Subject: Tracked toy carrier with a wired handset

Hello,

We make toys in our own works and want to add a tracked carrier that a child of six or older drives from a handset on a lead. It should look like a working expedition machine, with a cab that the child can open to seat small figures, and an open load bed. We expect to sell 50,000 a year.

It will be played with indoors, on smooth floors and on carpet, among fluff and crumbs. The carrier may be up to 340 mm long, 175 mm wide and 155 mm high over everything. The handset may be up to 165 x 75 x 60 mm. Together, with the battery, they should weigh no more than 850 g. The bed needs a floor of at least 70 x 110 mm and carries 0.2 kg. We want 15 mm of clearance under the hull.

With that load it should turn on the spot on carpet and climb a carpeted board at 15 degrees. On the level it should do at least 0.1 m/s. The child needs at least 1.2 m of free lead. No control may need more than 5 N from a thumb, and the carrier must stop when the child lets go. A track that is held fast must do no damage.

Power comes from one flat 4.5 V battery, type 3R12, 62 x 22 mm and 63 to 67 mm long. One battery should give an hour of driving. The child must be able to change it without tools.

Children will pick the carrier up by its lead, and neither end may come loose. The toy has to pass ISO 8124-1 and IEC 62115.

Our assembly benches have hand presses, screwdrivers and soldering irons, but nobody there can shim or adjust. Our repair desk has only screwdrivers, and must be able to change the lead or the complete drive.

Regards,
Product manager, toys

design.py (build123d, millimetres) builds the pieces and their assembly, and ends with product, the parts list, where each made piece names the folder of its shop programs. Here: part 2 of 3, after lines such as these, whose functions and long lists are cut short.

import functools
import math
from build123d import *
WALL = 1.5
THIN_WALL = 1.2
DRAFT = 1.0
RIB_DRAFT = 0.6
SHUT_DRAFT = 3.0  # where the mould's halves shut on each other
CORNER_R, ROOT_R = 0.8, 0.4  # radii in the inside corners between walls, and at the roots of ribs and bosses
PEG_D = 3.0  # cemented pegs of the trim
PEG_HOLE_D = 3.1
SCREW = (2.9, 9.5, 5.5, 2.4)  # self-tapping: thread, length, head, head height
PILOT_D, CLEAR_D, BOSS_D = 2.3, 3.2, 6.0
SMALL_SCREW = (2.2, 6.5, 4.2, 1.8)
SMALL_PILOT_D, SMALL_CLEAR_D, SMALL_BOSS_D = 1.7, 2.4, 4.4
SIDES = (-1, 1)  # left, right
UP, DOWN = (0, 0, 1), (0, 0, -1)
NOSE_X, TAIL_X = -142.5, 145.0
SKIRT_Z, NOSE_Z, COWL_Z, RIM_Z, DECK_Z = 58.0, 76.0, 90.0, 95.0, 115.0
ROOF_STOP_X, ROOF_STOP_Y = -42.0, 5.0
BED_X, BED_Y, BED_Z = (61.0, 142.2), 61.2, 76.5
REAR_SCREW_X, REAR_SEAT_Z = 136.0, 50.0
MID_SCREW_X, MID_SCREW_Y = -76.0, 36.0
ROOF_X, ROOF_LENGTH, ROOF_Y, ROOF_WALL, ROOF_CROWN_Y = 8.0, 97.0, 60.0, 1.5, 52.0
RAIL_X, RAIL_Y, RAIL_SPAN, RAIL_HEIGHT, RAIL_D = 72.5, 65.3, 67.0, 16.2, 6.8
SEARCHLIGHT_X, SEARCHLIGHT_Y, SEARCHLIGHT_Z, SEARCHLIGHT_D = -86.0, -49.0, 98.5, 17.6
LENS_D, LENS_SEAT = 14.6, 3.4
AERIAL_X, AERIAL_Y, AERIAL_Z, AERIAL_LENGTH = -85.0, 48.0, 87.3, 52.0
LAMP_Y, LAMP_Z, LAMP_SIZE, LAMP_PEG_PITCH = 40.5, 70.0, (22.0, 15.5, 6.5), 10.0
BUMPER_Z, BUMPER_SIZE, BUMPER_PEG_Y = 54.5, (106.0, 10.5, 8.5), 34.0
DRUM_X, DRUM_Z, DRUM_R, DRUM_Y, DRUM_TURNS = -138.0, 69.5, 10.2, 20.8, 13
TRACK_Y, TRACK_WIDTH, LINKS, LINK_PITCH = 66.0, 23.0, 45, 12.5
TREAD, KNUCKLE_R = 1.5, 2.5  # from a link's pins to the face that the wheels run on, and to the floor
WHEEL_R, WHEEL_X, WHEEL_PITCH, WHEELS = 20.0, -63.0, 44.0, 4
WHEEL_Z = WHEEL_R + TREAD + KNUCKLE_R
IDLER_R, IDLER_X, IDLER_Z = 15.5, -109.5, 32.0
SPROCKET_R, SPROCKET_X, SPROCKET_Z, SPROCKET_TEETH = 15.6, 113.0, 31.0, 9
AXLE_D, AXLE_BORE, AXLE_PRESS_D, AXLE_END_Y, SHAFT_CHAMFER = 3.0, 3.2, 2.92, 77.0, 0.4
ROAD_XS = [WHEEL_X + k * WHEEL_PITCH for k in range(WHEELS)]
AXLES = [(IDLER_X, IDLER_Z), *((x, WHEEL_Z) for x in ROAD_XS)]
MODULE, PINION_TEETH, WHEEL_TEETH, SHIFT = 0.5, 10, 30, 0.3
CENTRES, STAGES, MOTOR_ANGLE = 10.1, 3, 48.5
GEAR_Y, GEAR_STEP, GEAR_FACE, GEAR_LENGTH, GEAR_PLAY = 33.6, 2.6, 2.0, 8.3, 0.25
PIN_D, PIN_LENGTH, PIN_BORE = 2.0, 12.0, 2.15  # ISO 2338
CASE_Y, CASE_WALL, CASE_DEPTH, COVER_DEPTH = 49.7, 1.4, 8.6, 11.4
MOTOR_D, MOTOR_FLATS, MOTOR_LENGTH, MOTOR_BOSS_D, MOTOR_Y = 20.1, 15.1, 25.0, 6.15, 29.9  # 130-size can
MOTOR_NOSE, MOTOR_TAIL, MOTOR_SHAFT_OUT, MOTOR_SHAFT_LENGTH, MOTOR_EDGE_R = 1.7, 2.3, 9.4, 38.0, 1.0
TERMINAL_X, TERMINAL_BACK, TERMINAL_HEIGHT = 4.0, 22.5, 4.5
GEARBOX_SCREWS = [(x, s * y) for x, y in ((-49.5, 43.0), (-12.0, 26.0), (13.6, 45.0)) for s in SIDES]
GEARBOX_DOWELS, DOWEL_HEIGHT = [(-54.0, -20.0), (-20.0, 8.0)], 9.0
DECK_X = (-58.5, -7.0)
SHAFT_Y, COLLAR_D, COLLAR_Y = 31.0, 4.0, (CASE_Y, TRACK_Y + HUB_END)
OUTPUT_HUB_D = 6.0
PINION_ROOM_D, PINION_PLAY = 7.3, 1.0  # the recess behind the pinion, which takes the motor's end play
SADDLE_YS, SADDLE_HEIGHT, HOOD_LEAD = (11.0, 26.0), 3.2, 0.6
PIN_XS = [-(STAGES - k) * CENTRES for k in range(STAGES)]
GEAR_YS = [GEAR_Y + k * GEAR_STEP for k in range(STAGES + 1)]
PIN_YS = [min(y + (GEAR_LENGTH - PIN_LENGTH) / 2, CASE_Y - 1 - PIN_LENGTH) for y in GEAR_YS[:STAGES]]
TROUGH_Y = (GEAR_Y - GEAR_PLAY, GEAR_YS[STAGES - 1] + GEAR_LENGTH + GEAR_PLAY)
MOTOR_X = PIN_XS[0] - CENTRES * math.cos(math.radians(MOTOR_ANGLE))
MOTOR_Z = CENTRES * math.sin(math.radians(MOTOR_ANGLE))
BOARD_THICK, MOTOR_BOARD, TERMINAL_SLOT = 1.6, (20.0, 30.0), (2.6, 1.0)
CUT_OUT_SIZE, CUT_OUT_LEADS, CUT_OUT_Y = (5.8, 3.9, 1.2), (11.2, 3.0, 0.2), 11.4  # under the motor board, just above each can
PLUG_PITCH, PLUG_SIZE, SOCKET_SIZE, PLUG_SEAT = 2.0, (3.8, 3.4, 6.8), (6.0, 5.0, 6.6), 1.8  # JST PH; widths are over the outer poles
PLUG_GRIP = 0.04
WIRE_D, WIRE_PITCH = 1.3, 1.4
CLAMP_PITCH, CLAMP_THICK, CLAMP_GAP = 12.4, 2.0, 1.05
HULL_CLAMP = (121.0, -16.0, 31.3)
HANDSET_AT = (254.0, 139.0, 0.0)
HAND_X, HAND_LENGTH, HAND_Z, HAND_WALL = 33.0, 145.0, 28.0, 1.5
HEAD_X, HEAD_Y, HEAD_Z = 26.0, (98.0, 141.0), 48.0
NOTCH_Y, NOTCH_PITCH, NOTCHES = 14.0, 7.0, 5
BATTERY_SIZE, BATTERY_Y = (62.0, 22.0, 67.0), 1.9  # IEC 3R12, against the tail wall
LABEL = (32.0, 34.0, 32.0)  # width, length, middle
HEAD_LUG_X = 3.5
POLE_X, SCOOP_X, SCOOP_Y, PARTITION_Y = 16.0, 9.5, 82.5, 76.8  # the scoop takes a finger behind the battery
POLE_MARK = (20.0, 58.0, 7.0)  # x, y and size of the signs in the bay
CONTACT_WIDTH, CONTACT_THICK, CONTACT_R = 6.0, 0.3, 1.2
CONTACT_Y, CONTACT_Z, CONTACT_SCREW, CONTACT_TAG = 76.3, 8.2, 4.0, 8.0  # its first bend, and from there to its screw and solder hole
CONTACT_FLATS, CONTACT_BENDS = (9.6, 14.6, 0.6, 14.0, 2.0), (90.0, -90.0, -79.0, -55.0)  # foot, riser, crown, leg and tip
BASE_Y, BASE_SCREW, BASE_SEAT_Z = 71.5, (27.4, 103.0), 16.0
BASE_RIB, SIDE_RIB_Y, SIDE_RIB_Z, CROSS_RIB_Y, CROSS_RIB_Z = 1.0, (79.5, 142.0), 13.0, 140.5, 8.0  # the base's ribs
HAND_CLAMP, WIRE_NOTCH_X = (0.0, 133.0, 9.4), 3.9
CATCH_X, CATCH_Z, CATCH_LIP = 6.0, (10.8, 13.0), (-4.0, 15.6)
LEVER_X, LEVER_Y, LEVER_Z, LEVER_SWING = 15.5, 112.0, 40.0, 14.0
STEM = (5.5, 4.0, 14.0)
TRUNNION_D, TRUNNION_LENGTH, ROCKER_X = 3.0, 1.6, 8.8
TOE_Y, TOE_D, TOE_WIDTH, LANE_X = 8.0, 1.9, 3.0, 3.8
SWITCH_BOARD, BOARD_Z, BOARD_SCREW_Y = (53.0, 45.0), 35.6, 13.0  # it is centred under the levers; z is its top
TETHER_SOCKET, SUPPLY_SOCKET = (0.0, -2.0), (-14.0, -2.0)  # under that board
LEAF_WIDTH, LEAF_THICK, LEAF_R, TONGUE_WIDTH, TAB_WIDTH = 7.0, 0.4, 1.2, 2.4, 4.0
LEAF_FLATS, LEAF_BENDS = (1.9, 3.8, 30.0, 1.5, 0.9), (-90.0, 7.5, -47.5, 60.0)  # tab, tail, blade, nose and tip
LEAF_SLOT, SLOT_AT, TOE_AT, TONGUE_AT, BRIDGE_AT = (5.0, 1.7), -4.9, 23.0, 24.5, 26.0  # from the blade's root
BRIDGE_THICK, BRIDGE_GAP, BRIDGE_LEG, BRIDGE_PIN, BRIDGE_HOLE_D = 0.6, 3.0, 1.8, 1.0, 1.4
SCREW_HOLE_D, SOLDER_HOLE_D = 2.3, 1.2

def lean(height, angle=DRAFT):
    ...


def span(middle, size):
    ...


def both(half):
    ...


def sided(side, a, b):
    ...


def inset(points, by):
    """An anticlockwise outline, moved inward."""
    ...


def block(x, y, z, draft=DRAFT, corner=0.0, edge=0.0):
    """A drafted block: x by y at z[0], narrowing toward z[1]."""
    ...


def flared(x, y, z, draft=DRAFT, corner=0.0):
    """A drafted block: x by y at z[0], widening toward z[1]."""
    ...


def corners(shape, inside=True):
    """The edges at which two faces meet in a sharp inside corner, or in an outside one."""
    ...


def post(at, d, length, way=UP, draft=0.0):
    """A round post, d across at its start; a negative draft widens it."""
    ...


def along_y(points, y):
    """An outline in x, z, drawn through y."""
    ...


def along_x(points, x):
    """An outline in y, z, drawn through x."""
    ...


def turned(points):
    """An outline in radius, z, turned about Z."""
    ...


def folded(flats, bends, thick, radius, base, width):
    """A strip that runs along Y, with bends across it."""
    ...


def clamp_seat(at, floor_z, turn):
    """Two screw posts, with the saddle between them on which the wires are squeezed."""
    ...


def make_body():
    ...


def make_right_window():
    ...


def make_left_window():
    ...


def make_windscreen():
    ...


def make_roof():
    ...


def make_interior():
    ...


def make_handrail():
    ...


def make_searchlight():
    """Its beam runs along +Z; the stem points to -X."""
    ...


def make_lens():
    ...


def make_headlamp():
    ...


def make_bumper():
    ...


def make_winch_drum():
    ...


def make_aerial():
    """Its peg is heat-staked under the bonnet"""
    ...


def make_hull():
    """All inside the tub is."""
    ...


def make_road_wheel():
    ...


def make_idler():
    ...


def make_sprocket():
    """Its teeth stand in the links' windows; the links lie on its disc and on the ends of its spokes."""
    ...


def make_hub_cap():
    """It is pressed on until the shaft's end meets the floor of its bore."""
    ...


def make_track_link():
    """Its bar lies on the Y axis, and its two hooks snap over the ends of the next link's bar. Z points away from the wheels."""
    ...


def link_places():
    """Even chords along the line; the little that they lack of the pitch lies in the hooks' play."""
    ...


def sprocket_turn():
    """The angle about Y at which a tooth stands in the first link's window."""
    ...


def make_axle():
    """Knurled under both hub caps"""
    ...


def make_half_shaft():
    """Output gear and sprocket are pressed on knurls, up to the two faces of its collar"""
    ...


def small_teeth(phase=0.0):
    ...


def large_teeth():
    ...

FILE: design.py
def make_pinion():
    """It is pressed on flush with the end of the motor's shaft."""
    with BuildPart() as pinion:
        extrude(small_teeth(), amount=MOTOR_Y + MOTOR_SHAFT_OUT - GEAR_Y)
        Hole(PIN_D / 2 - 0.025)
    return pinion.part


def make_compound_gear():
    with BuildPart() as gear:
        extrude(large_teeth(), amount=GEAR_FACE)
        extrude(small_teeth(180 / PINION_TEETH), amount=GEAR_LENGTH)
        Hole(PIN_BORE / 2)
    return gear.part


def make_output_gear():
    with BuildPart() as gear:
        extrude(large_teeth(), amount=GEAR_LENGTH - GEAR_STEP)
        add(post((0, 0, GEAR_LENGTH - GEAR_STEP), 10.4, GEAR_LENGTH - GEAR_STEP - GEAR_FACE, DOWN, 2), mode=Mode.SUBTRACT)
        add(post((0, 0, 0), OUTPUT_HUB_D, CASE_Y - GEAR_YS[STAGES]))
        Hole(AXLE_PRESS_D / 2)
    return gear.part


COVER_TROUGH_X = (MOTOR_X - 4.2, CASE_DEPTH)
CASE_TROUGH_X = (PIN_XS[0] - 9.9, CASE_DEPTH)  # it ends short of the last road wheels' axle
MOTOR_ROOM = (span(MOTOR_X, MOTOR_D + 0.4), both(MOTOR_Y + 0.3), MOTOR_Z + MOTOR_FLATS / 2 + 0.05)


def trough(side, x, depth, grow=0.0):
    """The room for one train of gears, down (case) or up (cover) from the joint; grown by CASE_WALL it is the outside."""
    share = grow / CASE_WALL
    y = (TROUGH_Y[0] + share * (MOTOR_Y + 0.2 - TROUGH_Y[0]), TROUGH_Y[1] + share * (CASE_Y - TROUGH_Y[1]))
    return block((x[0] - grow, x[1] + grow), sided(side, *y), (0, depth + math.copysign(grow, depth)))


def motor_hood(grow=0.0):
    (x0, x1), (y0, y1), top = MOTOR_ROOM
    return block((x0 - grow, x1 + grow), (y0 - grow, y1 + grow), (0, top + grow))


def hood_mouth():
    """The lead-in that finds the motors."""
    (x0, x1), (y0, y1), _ = MOTOR_ROOM
    return block((x0 - HOOD_LEAD, x1 + HOOD_LEAD), (y0 - HOOD_LEAD, y1 + HOOD_LEAD), (0, 2.4 * HOOD_LEAD), 30)


def pillow_ribs(side, depth):
    """Ribs that carry the pins, and keep each gear in its own plane."""
    ribs = []
    for x, y in zip(PIN_XS, GEAR_YS):
        for a, b in ((TROUGH_Y[0], y - GEAR_PLAY), (y + GEAR_LENGTH + GEAR_PLAY, TROUGH_Y[1])):
            if b - a > 1:
                ends = (a - (a == TROUGH_Y[0]), b + (b == TROUGH_Y[1]))
                ribs.append(flared(span(x, 3.6), sided(side, *ends), (0, depth + 0.5), RIB_DRAFT))
    return ribs


def bearing_seats(side):
    way = (0, side, 0)
    return [*(post((x, side * (y - 0.1), 0), PIN_D + 0.06, PIN_LENGTH + 0.2, way) for x, y in zip(PIN_XS, PIN_YS)),
            post((0, side * (SHAFT_Y - 0.2), 0), AXLE_D + 0.15, 4, way),  # blind: its floor takes the end thrust
            post((0, side * (TROUGH_Y[1] - 1), 0), OUTPUT_HUB_D + 0.2, 5, way)]


def gearbox_half(trough_x, depth, hood=False):
    """What case and cover share, standing on their joint: the deck, and at each side a trough with a screw at both ends and one beside it."""
    z = (0, CASE_WALL)
    with BuildPart() as half:
        add(block((DECK_X[0], PIN_XS[0]), both(CASE_Y), z))
        add(block((PIN_XS[0] - 1, DECK_X[1]), both(MOTOR_Y + 1), z))
        for side in SIDES:
            add(trough(side, trough_x, depth, CASE_WALL))
            add(block((trough_x[1], GEARBOX_SCREWS[-1][0] + BOSS_D / 2 + 0.4), sided(side, 2 * GEARBOX_SCREWS[-1][1] - CASE_Y, CASE_Y), z))
            add(block(both(4), sided(side, SHAFT_Y - 2, SHAFT_Y), (0, 3.4)))
        if hood:
            add(motor_hood(CASE_WALL))
            add([motor_hood(), hood_mouth()], mode=Mode.SUBTRACT)
        add([trough(side, trough_x, depth) for side in SIDES], mode=Mode.SUBTRACT)
        fillet([edge for edge in corners(half.part) if edge.length > CASE_DEPTH - 0.1], CASE_WALL / 2)  # along and up the walls
        add([rib for side in SIDES for rib in pillow_ribs(side, depth)])
        fillet([edge for edge in corners(half.part) if abs(edge.center().Y) > TROUGH_Y[0]], ROOT_R)  # round the ribs
        add([seat for side in SIDES for seat in bearing_seats(side)], mode=Mode.SUBTRACT)
        add([post((x, y, -3), CLEAR_D, 6) for x, y in GEARBOX_SCREWS], mode=Mode.SUBTRACT)
    return half.part


def make_gearbox_case():
    """Each motor lies in two saddles, between a rib under its nose and a stop behind its can."""
    with BuildPart() as saddles:
        for side in SIDES:
            add([block(span(MOTOR_X, MOTOR_D - 0.1), span(side * y, CASE_WALL), (0, SADDLE_HEIGHT)) for y in SADDLE_YS])
        add(post((MOTOR_X, -MOTOR_Y, MOTOR_Z), MOTOR_D + 0.1, 2 * MOTOR_Y, (0, 1, 0)), mode=Mode.SUBTRACT)
        for side in SIDES:
            add(block(span(MOTOR_X, MOTOR_BOSS_D - 0.2), sided(side, MOTOR_Y + 0.1, MOTOR_Y + 1.5), (0, MOTOR_Z - 2)))
            add(post((MOTOR_X, side * MOTOR_Y, MOTOR_Z), MOTOR_BOSS_D + 0.1, 3, (0, side, 0)), mode=Mode.SUBTRACT)
            add(block(span(MOTOR_X, 8), sided(side, MOTOR_Y - MOTOR_LENGTH - 1.6, MOTOR_Y - MOTOR_LENGTH - 0.1), (0, 2.2), 10))
    with BuildPart() as case:
        add(gearbox_half(CASE_TROUGH_X, CASE_DEPTH).mirror(Plane.XY))
        add(saddles.part)
        for x, y in GEARBOX_DOWELS:
            add(Pos(x, y, 0) * turned([(0, 0), (PEG_D / 2, 0), (PEG_D / 2 - 0.1, DOWEL_HEIGHT - 1.5), (PEG_D / 2 - 0.8, DOWEL_HEIGHT), (0, DOWEL_HEIGHT)]))
    return case.part


def terminal_window(side):
    """It lets the motor's tags up to the board, and the cut-out down to the can."""
    y = sided(side, MOTOR_Y - TERMINAL_BACK - 1.7, CUT_OUT_Y + CUT_OUT_SIZE[1] / 2 + 0.6)
    return block(span(MOTOR_X, 2 * TERMINAL_X + 4.5), y, (MOTOR_ROOM[2] - 0.5, MOTOR_ROOM[2] + 3), 0)


def make_gearbox_cover():
    top = MOTOR_ROOM[2]
    with BuildPart() as cover:
        add(gearbox_half(COVER_TROUGH_X, COVER_DEPTH, hood=True))
        for side in SIDES:  # the stop between the motors' rear bearings, clear of their shafts
            add(flared(span(MOTOR_X + side * 3, 1.2), both(MOTOR_Y - MOTOR_LENGTH - MOTOR_TAIL - 0.2), (2.5, top + 0.5), RIB_DRAFT))
        add(flared(span(MOTOR_X, MOTOR_D + 1), both(0.5), (2.5, top + 0.5), RIB_DRAFT))
        fillet([edge for edge in corners(cover.part) if abs(edge.center().Y) < MOTOR_Y - MOTOR_LENGTH and edge.center().Z > 3], ROOT_R)
        for side in SIDES:
            for d, start in ((MOTOR_BOSS_D + 0.1, MOTOR_Y - 1), (PINION_ROOM_D, GEAR_Y - PINION_PLAY)):  # the seat of the motor's boss, and the pinion's recess
                y = sided(side, start, TROUGH_Y[0] + 0.5)
                add(flared(span(MOTOR_X, d), y, (MOTOR_Z, 0), RIB_DRAFT), mode=Mode.SUBTRACT)
                add(post((MOTOR_X, y[0], MOTOR_Z), d, y[1] - y[0], (0, 1, 0)), mode=Mode.SUBTRACT)
            add(terminal_window(side), mode=Mode.SUBTRACT)
            add([block(span(MOTOR_X + k * 4.5, 2), sided(side, 17, 27), (top - 0.5, top + 3), 0) for k in (-1, 0, 1)], mode=Mode.SUBTRACT)  # vents
        add([post((x, y, -1), PEG_HOLE_D, 4) for x, y in GEARBOX_DOWELS], mode=Mode.SUBTRACT)
    return cover.part


def make_motor():
    with BuildPart() as motor:
        with BuildSketch():
            Circle(MOTOR_D / 2)
            Rectangle(MOTOR_D, MOTOR_FLATS, mode=Mode.INTERSECT)
        extrude(amount=-MOTOR_LENGTH)
        fillet(motor.faces().sort_by(Axis.Z)[-1].edges(), MOTOR_EDGE_R)
        add(post((0, 0, 0), MOTOR_BOSS_D, MOTOR_NOSE))
        add(post((0, 0, -MOTOR_LENGTH), 10, MOTOR_TAIL, DOWN))
        Hole(PIN_D / 2 + 0.03)
        with Locations(*((side * TERMINAL_X, -(MOTOR_FLATS + TERMINAL_HEIGHT) / 2, -TERMINAL_BACK) for side in SIDES)):
            Box(2.2, TERMINAL_HEIGHT, 0.4)
    return motor.part


def make_motor_shaft():
    with BuildPart() as shaft:
        add(post((0, 0, MOTOR_SHAFT_OUT), PIN_D, MOTOR_SHAFT_LENGTH, DOWN))
    return shaft.part


TERMINALS = [(k * TERMINAL_X, side * (MOTOR_Y - TERMINAL_BACK)) for side in SIDES for k in SIDES]


def make_motor_board():
    """It lies on the hood and is soldered to both motors' tags; it carries their capacitors, fuses and cut-outs, and the tether's socket."""
    with BuildPart() as board:
        with BuildSketch():
            RectangleRounded(*MOTOR_BOARD, 1)
            with Locations(*TERMINALS):
                SlotOverall(*TERMINAL_SLOT, mode=Mode.SUBTRACT)
        extrude(amount=BOARD_THICK)
    return board.part


def make_thermal_cut_out():
    """It is soldered under the motor board by a lead at each end."""
    with BuildPart() as cut_out:
        for x, y, height in (CUT_OUT_SIZE, CUT_OUT_LEADS):
            add(block(both(x / 2), both(y / 2), (0, height), 0))
    return cut_out.part


def plug(poles, less=0.0):
    """JST PH crimp housing, with the rib that keys it."""
    width, depth, height = PLUG_SIZE[0] + (poles - 1) * PLUG_PITCH - less, *PLUG_SIZE[1:]
    with BuildPart() as housing:
        add(block(both(width / 2), both(depth / 2), (0, height), 0))
        add(block(both(width / 2 - 1.6), (0, depth / 2 + 0.8), (0, height), 0))
    return housing.part


def socket(poles):
    """JST PH top-entry header; its friction lock grips the plug's ends."""
    width, depth, height = SOCKET_SIZE[0] + (poles - 1) * PLUG_PITCH, *SOCKET_SIZE[1:]
    with BuildPart() as header:
        add(block(both(width / 2), both(depth / 2), (0, height), 0))
        add(Pos(0, 0, PLUG_SEAT) * plug(poles, PLUG_GRIP), mode=Mode.SUBTRACT)
    return header.part


def make_tether_plug():
    return plug(4)


def make_tether_socket():
    return socket(4)


def make_supply_plug():
    return plug(2)


def make_supply_socket():
    return socket(2)


def make_gear_pin():
    with BuildPart() as pin:
        add(post((0, 0, 0), PIN_D, PIN_LENGTH))
        chamfer(pin.edges().filter_by(GeomType.CIRCLE), 0.2)
    return pin.part


def tapping_screw(d, length, head, height):
    with BuildPart() as screw:
        add(turned([(0, -length), (0.1 * d, -length), (d / 2, 0.8 * d - length), (d / 2, 0), (head / 2, 0), (head / 2, 0.55 * height), (head / 3, height), (0, height)]))
        for turn in (0, 90):
            with Locations(Location((0, 0, height), (0, 0, turn))):
                Box(0.55 * head, 0.13 * head, height, mode=Mode.SUBTRACT)
    return screw.part


def make_screw():
    return tapping_screw(*SCREW)


def make_small_screw():
    return tapping_screw(*SMALL_SCREW)


def make_cable_clamp():
    with BuildPart() as clamp:
        with BuildSketch():
            SlotCenterToCenter(CLAMP_PITCH, 5.6)
        extrude(amount=CLAMP_THICK, taper=2)
        with GridLocations(CLAMP_PITCH, 0, 2, 1):
            Hole(SMALL_CLEAR_D / 2)
    return clamp.part


# ---------------------------------------------------------------- handset
@functools.cache
def handset_form(by=0.0):
    """Grip and head as one solid, with the skin moved inward."""
    low = HAND_Z - 4
    with BuildPart() as head:
        add(along_x(inset([(BASE_Y + 4.5, low), (HAND_LENGTH - 0.8, low), (HEAD_Y[1], HEAD_Z), (HEAD_Y[0], HEAD_Z)], by), both(HAND_X)))
        add(along_y(inset([(0.8 - HAND_X, low), (HAND_X - 0.8, low), (HEAD_X, HEAD_Z), (-HEAD_X, HEAD_Z)], by), (0, HAND_LENGTH)), mode=Mode.INTERSECT)
        fillet(head.edges() - head.edges().group_by(Axis.Z)[0], CORNER_R)
    with BuildPart() as lug:
        add(block(both(HEAD_LUG_X - by), (HEAD_Y[1] - 4, HAND_LENGTH - 0.7 - by), (low, HEAD_Z - by), RIB_DRAFT))
        if by:
            fillet(lug.edges() - lug.edges().group_by(Axis.Z)[0], CORNER_R)
    with BuildPart() as form:
        add(block(both(HAND_X - by), (by, HAND_LENGTH - by), (HAND_WALL - (0.5 if by else 0), HAND_Z - by), DRAFT, 2.6 - by, CORNER_R if by else 0.7))
        add([head.part, lug.part])
    return form.part


def catch_slot(ahead=1.0):
    return block(both(CATCH_X + 0.3), (-ahead, HAND_WALL + 1), (CATCH_Z[0] - 0.15, CATCH_Z[1] + 0.4), 0)


def wire_notch(play=0.0):
    return block(both(WIRE_NOTCH_X - play), span(HAND_LENGTH, 7), (HAND_WALL - 1, HAND_CLAMP[2] + 0.5), SHUT_DRAFT)


def grip_corner(side, by=0.0):
    """The fill behind the grip's notches."""
    x, z = HAND_X - 1.2, HAND_Z - 1.0
    ends = (NOTCH_Y - 4 + by, NOTCH_Y + NOTCHES * NOTCH_PITCH - 3 - by)
    leg = 4.8 - by
    return along_y([(side * (x - leg), z), (side * x, z), (side * x, z - leg)], ends)


LEVER_SLOT = lean(HEAD_Z - LEVER_Z, LEVER_SWING) + STEM[1] / 2 / math.cos(math.radians(LEVER_SWING)) - lean(HEAD_Z - LEVER_Z)


def scoop(grow, z):
    """The room for a finger between the battery contacts."""
    return flared(both(SCOOP_X + grow), (BATTERY_Y + BATTERY_SIZE[2] + 0.5, SCOOP_Y + grow), z, RIB_DRAFT)


def cradles(side):
    """Two ribs that stand on the switch board; the leaves hold the lever's trunnions up in their slots."""
    near, far = LEVER_X - ROCKER_X - 0.3, LEVER_X + ROCKER_X + 0.3
    with BuildPart() as ribs:
        add([flared(sided(side, *x), span(LEVER_Y, 6.2), (BOARD_Z, HEAD_Z), RIB_DRAFT) for x in ((near - 1.4, near), (far, HAND_X))])
        add(post((0, LEVER_Y, LEVER_Z), TRUNNION_D + 0.2, HAND_X + 2, (side, 0, 0)), mode=Mode.SUBTRACT)
        add(flared(sided(side, 0, HAND_X + 2), span(LEVER_Y, TRUNNION_D + 0.2), (LEVER_Z, BOARD_Z - 1), 4), mode=Mode.SUBTRACT)
    return ribs.part


def make_handset_shell():
    top, edge, ceiling = HEAD_Z - HAND_WALL, HAND_X - lean(HAND_Z), HAND_Z - HAND_WALL
    board_screws = [(0, LEVER_Y + side * BOARD_SCREW_Y, BOARD_Z) for side in SIDES]
    mark_x, mark_y, mark = POLE_MARK
    within = handset_form(HAND_WALL / 2)
    with BuildPart() as walls:
        add(scoop(0.3 + THIN_WALL, (HAND_WALL + 0.2, HEAD_Z)))  # its two ends stop the battery in a knock
        add(block(both(SCOOP_X + 0.4), (BASE_Y - 8, SCOOP_Y + 0.4), (0, HEAD_Z), RIB_DRAFT), mode=Mode.SUBTRACT)
        for side in SIDES:
            add(flared(sided(side, SCOOP_X + 1, HAND_X), span(PARTITION_Y, THIN_WALL), (CONTACT_Z + 1.8, HAND_Z), RIB_DRAFT))
            add(flared(span(side * 12, 1.1), (8, 64), (HAND_WALL + BATTERY_SIZE[1] + 0.3, HAND_Z)))
        add([post(at, SMALL_BOSS_D, HEAD_Z - BOARD_Z, UP, -RIB_DRAFT) for at in board_screws])
        add(within, mode=Mode.INTERSECT)
    with BuildPart() as fittings:
        for side in SIDES:
            add(block(span(side * mark_x, mark), span(mark_y, 1.2), (ceiling + 0.3, ceiling - 0.5), 0))
            add(grip_corner(side))
            add(flared(sided(side, BASE_SCREW[0] - SMALL_BOSS_D / 2, HAND_X), span(BASE_SCREW[1], SMALL_BOSS_D), (BASE_SEAT_Z + THIN_WALL, HEAD_Z), RIB_DRAFT))
            add(cradles(side))
        add(block(span(-mark_x, 1.2), span(mark_y, mark), (ceiling + 0.3, ceiling - 0.5), 0))  # plus, for the short strip, is on the left
        add(within, mode=Mode.INTERSECT)
    with BuildPart() as notches:
        for k in range(NOTCHES):
            add(flared(both(HAND_X + 2), span(NOTCH_Y + k * NOTCH_PITCH, 2.4), (HAND_Z - 5, HAND_Z + 1), 8))
        add(along_y([(-edge - 2, HAND_Z - 5.2), (edge + 2, HAND_Z - 5.2), (edge - 6.5, HAND_Z + 1.2), (6.5 - edge, HAND_Z + 1.2)], (0, BASE_Y)), mode=Mode.SUBTRACT)
    with BuildPart() as shell:
        add(handset_form())
        add(handset_form(HAND_WALL), mode=Mode.SUBTRACT)
        add(walls.part)
        fillet([edge for edge in corners(shell.part) if within.is_inside(edge @ 0.5) and (edge @ 0.5).Y < HEAD_Y[1] - 5], ROOT_R)
        add(fittings.part)
        add(notches.part, mode=Mode.SUBTRACT)
        with BuildSketch(Plane.XY.offset(HAND_Z)):  # the label's beaded frame
            with Locations((0, LABEL[2])):
                RectangleRounded(*LABEL[:2], 2)
                RectangleRounded(LABEL[0] - 2.4, LABEL[1] - 2.4, 0.8, mode=Mode.SUBTRACT)
        extrude(amount=0.6)
        for side in SIDES:
            add(block(span(side * LEVER_X, STEM[0] + 0.6), span(LEVER_Y, 2 * LEVER_SLOT), (top - 0.5, HEAD_Z + 1), 0), mode=Mode.SUBTRACT)
            add(post((side * BASE_SCREW[0], BASE_SCREW[1], BASE_SEAT_Z + THIN_WALL), SMALL_PILOT_D, 13, UP, RIB_DRAFT), mode=Mode.SUBTRACT)
            add([block(sided(side, 29.0, 30.4), span(LEVER_Y + k * 12, 2.2), (30.4, 35), 3) for k in (-1, 0, 1)])  # three pips on the head's side
        add([post(at, SMALL_PILOT_D + 0.05, top - BOARD_Z - 1, UP, RIB_DRAFT) for at in board_screws], mode=Mode.SUBTRACT)
        add([catch_slot(), wire_notch()], mode=Mode.SUBTRACT)
    return shell.part


def base_well(side, grow=0.0):
    return post((side * BASE_SCREW[0], BASE_SCREW[1], BASE_SEAT_Z + grow), 4.7 + 1.6 * grow, BASE_SEAT_Z + grow + (-0.5 if grow == THIN_WALL else 1), DOWN, -RIB_DRAFT)


def handset_floor(y):
    """Part of the plate that closes the shell."""
    with BuildPart() as floor:
        add(block(both(HAND_X), (0, HAND_LENGTH), (HAND_WALL, 0), DRAFT, 2.6))
        add(block(both(HAND_X + 1), y, (-1, 3), 0), mode=Mode.INTERSECT)
    return floor.part


def floor_lip(side, y):
    return block(sided(side, HAND_X - HAND_WALL - 1.4, HAND_X - HAND_WALL - 0.2), y, (HAND_WALL - 0.3, HAND_WALL + 1.8), 3)


def make_handset_base():
    """Three ribs take a tug on the wires to its two screws."""
    with BuildPart() as tab:  # it closes the shell's notch under the wires
        add(block(both(WIRE_NOTCH_X), (HAND_LENGTH - HAND_WALL - 0.2, HAND_LENGTH - 0.2), (HAND_WALL - 0.3, HAND_CLAMP[2] - CLAMP_GAP - 0.2)))
        add(wire_notch(0.2), mode=Mode.INTERSECT)
    with BuildPart() as base:
        add(handset_floor((BASE_Y, HAND_LENGTH + 1)))
        add(flared(both(BASE_SCREW[0]), span(CROSS_RIB_Y, BASE_RIB), (CROSS_RIB_Z, 1), RIB_DRAFT))
        add([flared(span(side * BASE_SCREW[0], BASE_RIB), SIDE_RIB_Y, (SIDE_RIB_Z, 1), RIB_DRAFT) for side in SIDES])
        fillet(corners(base.part).group_by(Axis.Z)[0], ROOT_R)
        add(scoop(0, (HAND_WALL + 0.5, -1)), mode=Mode.SUBTRACT)
        add(clamp_seat(HAND_CLAMP, HAND_WALL - 0.5, 0))
        add(tab.part)
        for side in SIDES:
            add([floor_lip(side, y) for y in ((BASE_Y + 8, BASE_SCREW[1] - 6), (BASE_SCREW[1] + 6, HAND_LENGTH - 5))])
            seat = (side * POLE_X, CONTACT_Y + CONTACT_SCREW, CONTACT_Z)
            add(post(seat, SMALL_BOSS_D, CONTACT_Z - 1, DOWN, -DRAFT))
            add(flared(span(seat[0], CONTACT_WIDTH + 1), span(seat[1], 1.0), (CONTACT_Z, 1), RIB_DRAFT))
            for k in SIDES:  # two cheeks keep the contact straight
                add(flared(span(seat[0] + k * (CONTACT_WIDTH / 2 + 0.6), 1.0), (CONTACT_Y, CONTACT_Y + CONTACT_FLATS[0]), (CONTACT_Z + 0.9, 1), RIB_DRAFT))
            add(post(seat, SMALL_PILOT_D + 0.05, CONTACT_Z - HAND_WALL, DOWN, RIB_DRAFT), mode=Mode.SUBTRACT)
            add(base_well(side, THIN_WALL))
            add(base_well(side), mode=Mode.SUBTRACT)
            add(post((side * BASE_SCREW[0], BASE_SCREW[1], BASE_SEAT_Z - 1), SMALL_CLEAR_D, 4), mode=Mode.SUBTRACT)
    return base.part


TONGUE_X, TONGUE_Z = (24.0, 29.0), HAND_WALL + 0.1


def across_catch(outline):
    """An outline in y, z, drawn across the catch; its sides lean, since the mould's halves shut along them."""
    low, high = -1, CATCH_LIP[1] + 1
    wide, narrow = CATCH_X + lean(CATCH_Z[0] - low, SHUT_DRAFT), CATCH_X - lean(high - CATCH_Z[0], SHUT_DRAFT)
    with BuildPart() as part:
        add(along_x(outline, both(wide + 1)))
        add(along_y([(-wide, low), (wide, low), (narrow, high), (-narrow, high)], both(8)), mode=Mode.INTERSECT)
    return part.part


# The mould forms the undersides of barb and lip through a gap under the catch: its leaning edge behind the barb, as y, z
CATCH_WINDOW = [(0.8 + lean(CATCH_Z[0] + 1, SHUT_DRAFT), -1), (0.8, CATCH_Z[0])]


def make_battery_cover():
    barb = [(-0.5, CATCH_Z[0]), (0.7, CATCH_Z[0]), (0.7, CATCH_Z[0] + 0.3), (-0.5, CATCH_Z[1])]
    lip_y, lip_z = CATCH_LIP
    lip = [(-1.34, 3), (-0.6, 3), (-0.5, CATCH_Z[1]), (lip_y + 0.7, lip_z), (lip_y, lip_z - 0.7), (-1.45, CATCH_Z[1] - 0.7)]  # for a fingertip
    with BuildPart() as stop:  # behind the tail wall it keeps the barb in its slot, and its ramp draws the cover home
        add(block((29.2, 30.4), (HAND_WALL + 0.1, 5.6), (HAND_WALL - 0.3, 5.4)))
        add(along_x([(HAND_WALL, 2.7), (HAND_WALL + 2.1, 5.5), (HAND_WALL, 5.5)], (28, 32)), mode=Mode.SUBTRACT)
    with BuildPart() as cover:
        add(handset_floor((-1, BASE_Y - 0.3)))
        add(scoop(-0.3, (0, HAND_WALL + 0.8)))  # the tab that closes the scoop
        add([stop.part, stop.part.mirror(Plane.YZ)])
        for side in SIDES:
            add(floor_lip(side, (4, BASE_Y - 6)))
            add(along_x([(BASE_Y - 3.4, 1), (BASE_Y - 0.3, 1), (BASE_Y - 0.3, TONGUE_Z), (BASE_Y + 2.6, TONGUE_Z), (BASE_Y + 2.6, TONGUE_Z + 0.9),
                         (BASE_Y + 1.6, TONGUE_Z + 1.3), (BASE_Y - 3.2, TONGUE_Z + 1.3)], sided(side, *TONGUE_X)))
            add(block(sided(side, CATCH_X, 17.5), (-4, 1), (HAND_WALL, 0)))  # the catch's two feet
        with BuildPart(mode=Mode.ADD):
            add(along_y([(-17, 1), (17, 1), (16, 6), (9, CATCH_Z[1]), (-9, CATCH_Z[1])], (-3, 1)))
            add(block(both(20), (-1.35, -0.15), (0, CATCH_Z[1] + 1), RIB_DRAFT), mode=Mode.INTERSECT)
        add(across_catch([*CATCH_WINDOW, (-0.3, CATCH_Z[0]), (-0.38, 3), (-5, 3), (-5, -1)]), mode=Mode.SUBTRACT)
        add([across_catch(outline) for outline in (barb, lip)])
    return cover.part


def make_lever():
    """It rocks about X. Each way a toe presses one leaf of its pair; pushed straight down, it stands on its two feet."""
    foot_r = LEVER_Z - BOARD_Z - 0.15
    with BuildPart() as lever:
        add([block(sided(side, ROCKER_X - 1.2, ROCKER_X), both(1.7), (0, -foot_r - 1), RIB_DRAFT) for side in SIDES])
        add(post((-ROCKER_X, 0, 0), 2 * foot_r, 2 * ROCKER_X, (1, 0, 0)), mode=Mode.INTERSECT)
        add(block(both(ROCKER_X), both(TOE_Y + TOE_D / 2 + 0.2), (0, 1.8), 2))
        add(block(both(STEM[0] / 2), both(STEM[1] / 2), (0, STEM[2]), DRAFT, 1.2, 0.7))
        for side in SIDES:
            add(post((side * (ROCKER_X - 0.6), 0, 0), TRUNNION_D, TRUNNION_LENGTH + 0.6, (side, 0, 0)))
            add(post((-side * LANE_X - TOE_WIDTH / 2, side * TOE_Y, 0), TOE_D, TOE_WIDTH, (1, 0, 0)))
    return lever.part


# The roots of the four leaves on the switch board: the two under a lever point opposite ways.
LEAVES = [Pos(side * LEVER_X, 0) * Rot(0, 0, turn) * Pos(-LANE_X, TOE_Y - TOE_AT) for side in SIDES for turn in (0, 180)]

LEAF = (LEAF_FLATS, LEAF_BENDS, LEAF_THICK, LEAF_R, 1)
CONTACT = (CONTACT_FLATS, CONTACT_BENDS, CONTACT_THICK, CONTACT_R, 0)
CONTACT_HOLES = [(-CONTACT_SCREW, SCREW_HOLE_D), (-CONTACT_TAG, SOLDER_HOLE_D)]
BRIDGE_PITCH = BRIDGE_GAP + BRIDGE_LEG


def make_switch_board():
    """Its pads under the leaves' noses are plus, and its bridges are minus; sockets and fuse lie under it."""
    with BuildPart() as board:
        with BuildSketch():
            RectangleRounded(*SWITCH_BOARD, 1)
            with Locations(*((side * BASE_SCREW[0], BASE_SCREW[1] - LEVER_Y) for side in SIDES)):
                Circle(3.7, mode=Mode.SUBTRACT)
            with GridLocations(0, 2 * BOARD_SCREW_Y, 1, 2):
                Circle(SMALL_CLEAR_D / 2, mode=Mode.SUBTRACT)
            with Locations(*(root * Pos(0, SLOT_AT) for root in LEAVES)):
                SlotOverall(*LEAF_SLOT, mode=Mode.SUBTRACT)
            with Locations(*(root * Pos(side * BRIDGE_PITCH / 2, BRIDGE_AT) for root in LEAVES for side in SIDES)):
                Circle(BRIDGE_HOLE_D / 2, mode=Mode.SUBTRACT)
        extrude(amount=BOARD_THICK)
    return board.part


def make_contact_leaf():
    """Its tab is soldered in the board. Its tapered blade is the lever's return spring, and its tongue presses up against a bridge."""
    waste = [(LEAF_WIDTH, 0), (2 * LEAF_WIDTH, 0), (2 * LEAF_WIDTH, 40), (TONGUE_WIDTH, 40), (TONGUE_WIDTH, TONGUE_AT)]
    with BuildPart() as leaf:
        add(folded(*LEAF, LEAF_WIDTH))
        for side in SIDES:
            add(block(sided(side, TAB_WIDTH / 2, LEAF_WIDTH), (-10, -LEAF_FLATS[1]), both(6), 0), mode=Mode.SUBTRACT)
            with BuildSketch():
                Polygon(*((side * width / 2, y) for width, y in waste[::side]), align=None)
            extrude(amount=6, both=True, mode=Mode.SUBTRACT)
    return leaf.part


def bridge_outline():
    under = LEAF_THICK + lean(BRIDGE_AT + BRIDGE_THICK / 2, LEAF_BENDS[1])
    inner, outer, pin, end = BRIDGE_GAP / 2, BRIDGE_GAP / 2 + BRIDGE_LEG, span(BRIDGE_PITCH / 2, BRIDGE_PIN), -BOARD_THICK - 1
    half = [(inner, under), (inner, 0), (pin[0], 0), (pin[0], end), (pin[1], end), (pin[1], 0), (outer, 0), (outer, under + BRIDGE_LEG)]
    return [*half, *((-x, y) for x, y in half[::-1])]


def make_contact_bridge():
    """It stands astride a leaf's tongue, which it keeps in its lane; its shoulders set its height."""
    with BuildPart() as bridge:
        with BuildSketch():
            Polygon(*bridge_outline(), align=None)
        extrude(amount=BRIDGE_THICK)
    return bridge.part


def make_battery_contact():
    """A hairpin, drawn as the longest battery presses it; its foot is screwed to the base."""
    with BuildPart() as contact:
        add(folded(*CONTACT, CONTACT_WIDTH))
        for y, d in CONTACT_HOLES:
            with Locations((0, y, CONTACT_THICK)):
                Hole(d / 2, CONTACT_THICK)
    return contact.part


def make_battery():
    """IEC 3R12: the poles are two brass strips on its end."""
    width, thick, length = BATTERY_SIZE
    with BuildPart() as battery:
        with BuildSketch(Plane.XZ):
            SlotOverall(width, thick)
        extrude(amount=2 - length)
        add([block(sided(side, 9, 21), (length - 2, length), both(4.5), 0) for side in SIDES])
    return battery.part


# ---------------------------------------------------------------- places and wiring
GEARBOX = Pos(SPROCKET_X, 0, SPROCKET_Z)
HANDSET = Pos(HANDSET_AT) * Rot(0, 0, 180)
FORWARD = Location(Plane((0, 0, 0), x_dir=(0, -1, 0), z_dir=(-1, 0, 0)))  # a trim piece's face looks ahead
SEARCHLIGHT = Location(Plane((SEARCHLIGHT_X, SEARCHLIGHT_Y, SEARCHLIGHT_Z), x_dir=UP, z_dir=(-1, 0, 0)))
MOTOR_PANEL = GEARBOX * Pos(MOTOR_X, 0, MOTOR_ROOM[2] + CASE_WALL)
SWITCH = HANDSET * Pos(0, LEVER_Y, BOARD_Z - BOARD_THICK)
UPSIDE_DOWN = Rot(180, 0, 0)
TETHER_ENDS = [MOTOR_PANEL * Pos(0, 0, BOARD_THICK), SWITCH * Pos(TETHER_SOCKET) * UPSIDE_DOWN]
SUPPLY_END = SWITCH * Pos(SUPPLY_SOCKET) * UPSIDE_DOWN
WIRE_FINISHES = ("#a52a35 plastic", "white plastic")


def outward(side, x, y, z, turn=0.0):
    """A place whose Z points out of that side of the vehicle."""
    return Pos(x, side * y, z) * Rot(0, turn, 0) * Rot(0, 0, 90 - 90 * side) * Rot(-90, 0, 0)


def in_handset(x, y, z):
    return [HANDSET_AT[0] - x, HANDSET_AT[1] - y, HANDSET_AT[2] + z]


def clamp_screws(place):
    return [place * Pos(side * CLAMP_PITCH / 2, 0, CLAMP_THICK) for side in SIDES]


def pole(socket_at, poles, k):
    """Where a wire leaves its plug."""
    return (socket_at * Pos((k - (poles - 1) / 2) * PLUG_PITCH, 0, PLUG_SEAT + PLUG_SIZE[2])).position


def motor_wire(k):
    """One of the tether's four wires, from plug to plug through both clamps; outside they lie twisted."""
    lane, start = (k - 1.5) * WIRE_PITCH, pole(TETHER_ENDS[0], 4, k)
    hull_y, hull_z, hand_z = HULL_CLAMP[1] + lane, HULL_CLAMP[2] - CLAMP_GAP / 2, HAND_CLAMP[2] - CLAMP_GAP / 2
    points = [(start, UP), ([88, hull_y / 2 + lane / 2, 67 - lane], (1, -0.6, 0)), ([102, hull_y, 44], (0.3, 0, -1)),
              ([HULL_CLAMP[0] - 5, hull_y, hull_z], (1, 0, 0)), ([TAIL_X + 1, hull_y, hull_z], (1, 0, 0))]
    lay = Edge.make_spline([Vector(p) for p in WIRE_LAY], tangents=[Vector(1, 0, -0.3), Vector(0, 1, 0)], scale=False)
    steps, across = round(lay.length / TWIST_PITCH) * 4, Vector(0, 1, 0)
    for step in range(steps + 1):
        at, way = lay @ (step / steps), lay % (step / steps)
        across = (across - way * across.dot(way)).normalized()
        a = (step + k) * math.pi / 2
        out = across * math.cos(a) + way.cross(across) * math.sin(a)
        points.append((at + out * TWIST_R, way + way.cross(out) * (math.tau * TWIST_R / TWIST_PITCH)))
    points += [(in_handset(lane, HAND_LENGTH + 3, hand_z), (0, 1, 0)), (in_handset(lane, HAND_CLAMP[1] - 6, hand_z), (0, 1, 0)),
               # a loop of 60, so that the base can be laid aside
               (in_handset(lane, 102, 4), (0, 1, 0)), (in_handset(lane, 96, 10), UP), (in_handset(lane, 103, 16.5), (0, -1, 0)), (pole(TETHER_ENDS[1], 4, k), UP)]
    return {"d": WIRE_D, "finish": WIRE_FINISHES[k % 2], "through": [["frame", list(p), list(way)] for p, way in points]}


def supply_wire(k):
    """From a battery contact to the supply's plug, with a loop like the tether's."""
    x, tag_y, end = SUPPLY_SOCKET[0] + SIDES[k] * PLUG_PITCH / 2, CONTACT_Y + CONTACT_TAG, pole(SUPPLY_END, 2, k)
    across = [(in_handset(4, 91, 14), (1, 0.1, 0))] if k else []
    points = [(in_handset(SIDES[k] * POLE_X, tag_y, CONTACT_Z + CONTACT_THICK), (0, -1, 1)), *across, (in_handset(x, 102, 8), (0, -1, -0.3)),
              (in_handset(x, 130, 4), (0, -1, 0)), (in_handset(x, 137, 11), UP), (in_handset(x, 128, 18), (0, 1, 0)), (end, UP)]
    return {"d": WIRE_D, "finish": WIRE_FINISHES[k], "through": [["frame", list(p), list(way)] for p, way in points]}


TWIST_R, TWIST_PITCH = 1.1, 70.0
WIRE_LAY = [(162, -16, 28), (190, -6, 16), (207, 25, 4), (204, 90, 3), (192, 135, 10), (192, 150, 45), (208, 142, 60), (220, 150, 44), (196, 162, 22),
            (190, 185, 7), (235, 205, 3), (295, 185, 3), (316, 110, 3), (320, 20, 3), (345, -10, 3), (365, 25, 3), (365, 110, 3), (390, 135, 3), (410, 100, 3),
            (405, -20, 3), (370, -105, 3), (298, -132, 3), (262, -110, 3), (255, -55, 6), (254, -24, 9)]


if __name__ == "__main__":
    rail, lamp, wheel, idler, sprocket, cap, link = make_handrail(), make_headlamp(), make_road_wheel(), make_idler(), make_sprocket(), make_hub_cap(), make_track_link()
    axle, half_shaft, pinion, gear, output_gear, pin = make_axle(), make_half_shaft(), make_pinion(), make_compound_gear(), make_output_gear(), make_gear_pin()
    motor, motor_shaft, screw, small_screw, clamp = make_motor(), make_motor_shaft(), make_screw(), make_small_screw(), make_cable_clamp()
    lever, leaf, bridge, contact = make_lever(), make_contact_leaf(), make_contact_bridge(), make_battery_contact()
    tether_socket, tether_plug, cut_out = make_tether_socket(), make_tether_plug(), make_thermal_cut_out()
    hull_clamp, hand_clamp = Pos(HULL_CLAMP) * Rot(0, 0, 90), HANDSET * Pos(HAND_CLAMP)
    pinion_turn = MOTOR_ANGLE + MOTOR_ANGLE % (360 / WHEEL_TEETH) * WHEEL_TEETH / PINION_TEETH - 180 / PINION_TEETH
    assembly = Compound(children=[
        Location() * make_hull(),  # Hull-1
        Location() * make_body(),  # Body-1
        Location() * make_interior(),  # Interior-1
        Location() * make_windscreen(),  # Windscreen-1
        Location() * make_left_window(),  # Left window-1
        Location() * make_right_window(),  # Right window-1
        Pos(ROOF_X, 0, DECK_Z) * make_roof(),  # Roof-1
        *[Pos(RAIL_X, s * RAIL_Y, RIM_Z) * rail for s in SIDES],  # Handrail
        SEARCHLIGHT * make_searchlight(),  # Searchlight-1
        SEARCHLIGHT * Pos(0, 0, LENS_SEAT) * make_lens(),  # Lens-1
        *[Pos(NOSE_X + lean(LAMP_Z - SKIRT_Z), s * LAMP_Y, LAMP_Z) * Rot(0, DRAFT, 0) * FORWARD * lamp for s in SIDES],  # Headlamp
        Pos(NOSE_X, 0, BUMPER_Z) * FORWARD * make_bumper(),  # Bumper-1
        Pos(DRUM_X, 0, DRUM_Z) * make_winch_drum(),  # Winch drum-1
        Pos(AERIAL_X, AERIAL_Y, AERIAL_Z) * make_aerial(),  # Aerial-1
        *[outward(1, x, -AXLE_END_Y, z) * axle for x, z in AXLES],  # Axle
        *[outward(s, x, TRACK_Y, WHEEL_Z) * wheel for s in SIDES for x in ROAD_XS],  # Road wheel
        *[outward(s, IDLER_X, TRACK_Y, IDLER_Z) * idler for s in SIDES],  # Idler
        *[outward(s, SPROCKET_X, TRACK_Y, SPROCKET_Z, 90 - 90 * s + sprocket_turn()) * sprocket for s in SIDES],  # Sprocket
        *[outward(s, x, TRACK_Y, z) * cap for s in SIDES for x, z in (*AXLES, (SPROCKET_X, SPROCKET_Z))],  # Hub cap
        *[Pos(0, s * TRACK_Y, 0) * Location(place) * link for s in SIDES for place in link_places()],  # Track link
        GEARBOX * make_gearbox_case(),  # Gearbox case-1
        GEARBOX * make_gearbox_cover(),  # Gearbox cover-1
        *[GEARBOX * outward(s, 0, SHAFT_Y, 0) * half_shaft for s in SIDES],  # Half-shaft
        *[GEARBOX * outward(s, 0, GEAR_YS[STAGES], 0) * output_gear for s in SIDES],  # Output gear
        *[GEARBOX * outward(s, x, y, 0) * gear for s in SIDES for x, y in zip(PIN_XS, GEAR_YS)],  # Compound gear
        *[GEARBOX * outward(s, x, y, 0) * pin for s in SIDES for x, y in zip(PIN_XS, PIN_YS)],  # Gear pin
        *[GEARBOX * outward(s, MOTOR_X, MOTOR_Y, MOTOR_Z) * motor for s in SIDES],  # Motor
        *[GEARBOX * outward(s, MOTOR_X, MOTOR_Y, MOTOR_Z) * motor_shaft for s in SIDES],  # Motor shaft
        *[GEARBOX * outward(s, MOTOR_X, GEAR_Y, MOTOR_Z, pinion_turn) * pinion for s in SIDES],  # Pinion
        MOTOR_PANEL * make_motor_board(),  # Motor board-1
        *[MOTOR_PANEL * Pos(0, s * CUT_OUT_Y, 0) * UPSIDE_DOWN * cut_out for s in SIDES],  # Thermal cut-out
        *[at * tether_socket for at in TETHER_ENDS],  # Tether socket
        *[at * Pos(0, 0, PLUG_SEAT) * tether_plug for at in TETHER_ENDS],  # Tether plug
        *[GEARBOX * Pos(x, y, CASE_WALL) * screw for x, y in GEARBOX_SCREWS],  # Gearbox screw
        Pos(DRUM_X, 0, SKIRT_Z + 2 * WALL) * screw,  # Body screw-1
        Pos(REAR_SCREW_X, 0, REAR_SEAT_Z + WALL) * screw,  # Body screw-2
        *[Pos(MID_SCREW_X, s * MID_SCREW_Y, SKIRT_Z - WALL) * UPSIDE_DOWN * screw for s in SIDES],  # Body screw
        *[place * clamp for place in (hull_clamp, hand_clamp)],  # Cable clamp
        *[at * small_screw for place in (hull_clamp, hand_clamp) for at in clamp_screws(place)],  # Clamp screw
        HANDSET * make_handset_shell(),  # Handset shell-1
        HANDSET * make_handset_base(),  # Handset base-1
        HANDSET * make_battery_cover(),  # Battery cover-1
        *[HANDSET * Pos(s * LEVER_X, LEVER_Y, LEVER_Z) * lever for s in SIDES],  # Lever
        SWITCH * make_switch_board(),  # Switch board-1
        *[SWITCH * root * Pos(0, 0, BOARD_THICK) * leaf for root in LEAVES],  # Contact leaf
        *[SWITCH * root * Pos(0, BRIDGE_AT + BRIDGE_THICK / 2, BOARD_THICK) * Rot(90, 0, 0) * bridge for root in LEAVES],  # Contact bridge
        SUPPLY_END * make_supply_socket(),  # Supply socket-1
        SUPPLY_END * Pos(0, 0, PLUG_SEAT) * make_supply_plug(),  # Supply plug-1
        *[SWITCH * Pos(0, s * BOARD_SCREW_Y, 0) * UPSIDE_DOWN * small_screw for s in SIDES],  # Board screw
        *[HANDSET * Pos(s * POLE_X, CONTACT_Y, CONTACT_Z) * Rot(0, 0, 180) * contact for s in SIDES],  # Battery contact
        *[HANDSET * Pos(s * POLE_X, CONTACT_Y + CONTACT_SCREW, CONTACT_Z + CONTACT_THICK) * small_screw for s in SIDES],  # Contact screw
        HANDSET * Pos(0, BATTERY_Y, HAND_WALL + BATTERY_SIZE[1] / 2) * make_battery(),  # Battery-1
        *[HANDSET * Pos(s * BASE_SCREW[0], BASE_SCREW[1], BASE_SEAT_Z) * UPSIDE_DOWN * small_screw for s in SIDES],  # Handset screw
    ])

    def made(name, material, finish, **more):
        return {name: {"folder": name.lower().replace(" ", "_").replace("-", "_"), "material": material, "finish": finish, **more}}

    def copies(name, *numbers):
        return [f"{name}-{n}" for n in numbers]

    def hinge(name, at, axis=(0, 1, 0), **more):
        return {"name": name, "type": "hinge", "on": "frame", "moves": name, "at": list(at), "axis": list(axis), **more}

    def put(names, way=UP, travel=30, **more):
        return {"put": [names] if isinstance(names, str) else names, "from": list(way), "travel": travel, **more}

    TURQUOISE, GREY, BLACK, AMBER = "#8fd2d4 plastic", "#b4b8b6 plastic", "#17181b plastic", "clear amber"
    MOTOR = "130-size brushed can motor 4.5 V 0.35 A, 1 mN m at 6000 rpm, knurled shaft"
    bodies, joints, couples, drives, joins = {"frame": [], "roof": ["Roof-1"]}, [], [], [], []
    gear_steps, wheel_steps, switch_steps, stops, bends = [], [], [], [], []
    run, ahead = 2 * SPROCKET_TEETH * LINK_PITCH, {}  # two turns of the sprockets, and how far each wheel turns with them
    last = 18  # this link, between idler and first wheel, closes the chain
    for n, (s, hand) in enumerate(zip(SIDES, ("left", "right")), 1):
        out, drive, rotor, lever_name = (0, s, 0), f"{hand} track", f"{hand} motor", f"{hand} lever"
        gears, pins = (copies(name, *range(STAGES * (n - 1) + 1, STAGES * n + 1)) for name in ("Compound gear", "Gear pin"))
        wheels = [f"Idler-{n}", *copies("Road wheel", *range(WHEELS * (n - 1) + 1, WHEELS * n + 1))]
        caps, links = copies("Hub cap", *range(6 * n - 5, 6 * n + 1)), copies("Track link", *range(LINKS * (n - 1) + 1, LINKS * n + 1))
        leaves, bridges = (copies(name, 2 * n - 1, 2 * n) for name in ("Contact leaf", "Contact bridge"))
        bodies[drive] = [f"Sprocket-{n}", f"Half-shaft-{n}", f"Output gear-{n}", caps[-1]]
        joints.append(hinge(drive, (SPROCKET_X, s * TRACK_Y, SPROCKET_Z)))
        drives.append({"joint": drive, "by": [f"Motor-{n}", f"Motor shaft-{n}"], "rated": 0.05, "peak": 0.15, "speed": 440})
        ahead[drive] = -720
        # four stages of 3:1, from the half-shaft back to the motor
        train = [(f"{hand} gear {k + 1}", gears[k], (SPROCKET_X + PIN_XS[k], s * GEAR_YS[k], SPROCKET_Z)) for k in reversed(range(STAGES))]
        train.append((rotor, f"Pinion-{n}", (SPROCKET_X + MOTOR_X, s * MOTOR_Y, SPROCKET_Z + MOTOR_Z)))
        for (name, copy, at), (before, mate, _) in zip(train, [(drive, f"Output gear-{n}", None), *train]):
            bodies[name] = [copy]
            joints.append(hinge(name, at))
            couples.append({"follows": name, "drive": before, "ratio": -WHEEL_TEETH / PINION_TEETH, "between": [copy, mate]})
        bodies[rotor].append(f"Motor shaft-{n}")
        for k, (copy, (x, z)) in enumerate(zip(wheels, AXLES)):
            name = f"{hand} wheel {k}" if k else f"{hand} idler"
            bodies[name] = [copy]
            joints.append(hinge(name, (x, s * TRACK_Y, z)))
            ahead[name] = -round(math.degrees(run / (WHEEL_R if k else IDLER_R + TREAD)))
        bodies[lever_name] = [f"Lever-{n}"]
        joints.append(hinge(lever_name, in_handset(s * LEVER_X, LEVER_Y, LEVER_Z), (1, 0, 0), range=list(both(LEVER_SWING)), holds_by=[leaves[0], f"Lever-{n}"]))
        stops += [{"joint": lever_name, "at": end, "between": [f"Lever-{n}", "Handset shell-1"]} for end in both(LEVER_SWING)]
        bends += [[name, f"Lever-{n}"] for name in leaves]
        joins += [[f"Pinion-{n}", f"Motor shaft-{n}", "press"], ["Motor board-1", f"Motor-{n}", "solder"], [f"Thermal cut-out-{n}", "Motor board-1", "solder"], [f"Tether plug-{n}", f"Tether socket-{n}", "press"],
                  *([copy, following, "snap"] for copy, following in zip(links, links[1:] + links[:1])),
                  *([copy, "Switch board-1", "solder"] for copy in (*leaves, *bridges)),
                  *([copy, f"Half-shaft-{n}", "press"] for copy in (f"Output gear-{n}", f"Sprocket-{n}", caps[-1])),
                  *([copy, f"Axle-{k}", "press"] for k, copy in enumerate(caps[:-1], 1)),
                  [f"Handrail-{n}", "Body-1", "glue"], [f"Headlamp-{n}", "Body-1", "glue"], [f"{hand.title()} window-1", "Body-1", "glue"]]
        # sprocket and cap are pressed on at the bench, against the half-shaft's collar and end
        gear_steps += [{"group": f"{hand} output", "steps": [{"put": [f"Half-shaft-{n}"]}, put(f"Output gear-{n}", (0, -s, 0), 22), put(f"Sprocket-{n}", out), put(caps[-1], out, 10)]},
                       put(f"@{hand} output")]
        for k in reversed(range(STAGES)):  # one gear at a time, on its pin: it rolls down its mate's teeth into the seats
            pitch_point = [SPROCKET_X + PIN_XS[k] + MODULE * PINION_TEETH / 2, 0, SPROCKET_Z]
            gear_steps += [{"group": f"{hand} stage {k + 1}", "steps": [{"put": [gears[k]]}, put(pins[k], out, 15)]},
                           {"put": [f"@{hand} stage {k + 1}"], "turn": {"at": pitch_point, "axis": [0, 1, 0], "angle": 16}, "path": [[-1.5, 0, 0.5], [0, 0, 30]]}]
        gear_steps += [{"group": f"{hand} motor unit", "steps": [{"put": [f"Motor-{n}", f"Motor shaft-{n}"]}, put(f"Pinion-{n}", out, 8)]}, put(f"@{hand} motor unit")]
        # each link hooks over the bar of the one laid before it; the last has its bar clicked in from below, and is swung shut
        places, closing = link_places(), link_places()[last]
        wheel_steps += [put(wheels, out), put(caps[:-1], out, 10), *(put(links[k], places[k].z_dir, 12) for k in range(last - 1, last - LINKS, -1)),
                        {"put": [links[last]], "turn": {"at": list(closing.origin), "axis": list(closing.y_dir), "angle": -35},
                         "path": [list(closing.z_dir * -3.5), [0, s * 30, 0]]}]
        switch_steps += [put(leaves, travel=10), put(bridges, travel=10)]
    joints.append({"name": "roof", "type": "slide", "on": "frame", "moves": "roof", "at": [ROOF_X, 0, DECK_Z], "axis": [1, 0, 0],
                   "range": [ROOF_STOP_X - ROOF_X, 35], "comes_out": True})
    stops.append({"joint": "roof", "at": ROOF_STOP_X - ROOF_X, "between": ["Roof-1", "Body-1"]})

    product = {
        "name": "Wired-remote tracked toy carrier",
        "yearly": 50000,
        "pieces": {
            **made("Hull", "HIPS", GREY), **made("Body", "HIPS", TURQUOISE), **made("Interior", "HIPS", "#f0b414 plastic"),
            **made("Windscreen", "PS", AMBER), **made("Left window", "PS", AMBER), **made("Right window", "PS", AMBER), **made("Roof", "PS", "clear"),
            **made("Handrail", "ABS", "chrome"), **made("Searchlight", "ABS", "chrome"), **made("Lens", "PS", "clear"), **made("Headlamp", "ABS", "chrome"),
            **made("Bumper", "HIPS", BLACK), **made("Winch drum", "HIPS", BLACK), **made("Aerial", "LDPE", BLACK, set=True),
            **made("Axle", "cold-heading steel C10C", "zinc steel"), **made("Half-shaft", "cold-heading steel C10C", "zinc steel"),
            **made("Road wheel", "HIPS", BLACK), **made("Idler", "HIPS", BLACK), **made("Sprocket", "ABS", BLACK),
            **made("Hub cap", "acetal (POM)", "#c9ccd2 plastic"), **made("Track link", "PP", BLACK),
            **made("Gearbox case", "ABS", GREY), **made("Gearbox cover", "ABS", GREY),
            **made("Output gear", "acetal (POM)", "white plastic"), **made("Compound gear", "acetal (POM)", "white plastic"), **made("Pinion", "acetal (POM)", "white plastic"),
            **made("Cable clamp", "ABS", GREY), **made("Handset shell", "HIPS", GREY), **made("Handset base", "HIPS", GREY), **made("Battery cover", "ABS", GREY),
            **made("Lever", "ABS", "#d02a2a plastic"), **made("Switch board", "FR4", "#1d6b3a plastic"), **made("Motor board", "FR4", "#1d6b3a plastic"),
            **made("Contact leaf", "phosphor bronze", "nickel", flexible=True), **made("Contact bridge", "brass C260", "nickel"),
            **made("Battery contact", "stainless spring steel 301", "nickel", flexible=True),
            "Gear pin": {"bought": "ISO2338 2x12"},
            "Motor": {"bought": MOTOR, "finish": "zinc steel", "material": "steel", "grams": 16.5},
            "Motor shaft": {"bought": MOTOR, "finish": "steel", "material": "steel", "grams": 0.7},
            "Thermal cut-out": {"bought": "bimetal thermal cut-out, opens at 72 C, 9 V, 5.8 x 3.9 x 1.2 mm with flat leads", "finish": BLACK, "grams": 0.1},
            "Battery": {"bought": "3R12 flat zinc-carbon battery 4.5 V 2000 mAh", "finish": "#2a4f9a paint", "grams": 100},
            "Tether socket": {"bought": "JST B4B-PH-SM4-TB socket, 4 poles, 2 A", "finish": "white plastic", "grams": 0.5},
            "Tether plug": {"bought": "JST PHR-4 plug with crimp contacts, 4 poles, 2 A", "finish": "white plastic", "grams": 0.3},
            "Supply socket": {"bought": "JST B2B-PH-SM4-TB socket, 2 poles, 2 A", "finish": "white plastic", "grams": 0.3},
            "Supply plug": {"bought": "JST PHR-2 plug with crimp contacts, 2 poles, 2 A", "finish": "white plastic", "grams": 0.2},
            **{name: {"bought": "TAPPING 2.9x9.5"} for name in ("Gearbox screw", "Body screw")},
            **{name: {"bought": "TAPPING 2.2x6.5"} for name in ("Clamp screw", "Contact screw", "Board screw", "Handset screw")},
        },
        "bodies": bodies,
        "joins": [*joins, ["Windscreen-1", "Body-1", "glue"], ["Searchlight-1", "Body-1", "glue"], ["Lens-1", "Searchlight-1", "glue"], ["Bumper-1", "Hull-1", "glue"],
                  ["Aerial-1", "Body-1", "stake"], ["Battery cover-1", "Handset shell-1", "snap"], ["Supply plug-1", "Supply socket-1", "press"],
                  ["Tether socket-1", "Motor board-1", "solder"], ["Tether socket-2", "Switch board-1", "solder"], ["Supply socket-1", "Switch board-1", "solder"]],
        "joints": joints,
        "stops": stops,
        "couples": couples,
        "bends": bends,
        "drives": drives,
        "tools": [{"on": "Body-1", "at": [sum(BED_X) / 2, 0, BED_Z + 1], "payload_kg": 0.2}],
        "carries": [{"on": ["Body-1"], "newtons": 2}],
        "rolls": {"along": [-1, 0, 0], "wheels": []},  # it runs on its tracks, and no wheel touches the floor
        # Supply: one rail of 4.5 V from the 3R12 battery, by two wires and a keyed plug to the switch board, through a resettable fuse (1.1 A hold) to its plus pads.
        # It gives 0.7 A running and, with the battery's own 1 ohm, 1.3 A when both motors stall.
        # Left motor: tether wires 1 and 2 from leaves 1 and 2, under the left lever. Right motor: wires 3 and 4 from leaves 3 and 4, under the right lever.
        # Each leaf rests against its bridge (minus) until its lever pushes it down on a plus pad; the other leaf of the pair is then the way back.
        # Released levers short both motors, which stops them, and draw no current.
        # On the motor board each motor has 100 nF and a resettable fuse of its own (0.35 A hold, 0.7 A trip), which its stall of 0.8 A opens.
        # In series with each fuse a thermal cut-out opens when the motor's can reaches 72 C; heat-conducting paste fills the gap between them.
        # All wires are 0.2 mm2. The tether has a crimped, keyed plug at each end; the supply's wires are soldered to the contacts before these are fitted.
        "cables": [*(motor_wire(k) for k in range(4)), *(supply_wire(k) for k in range(2))],
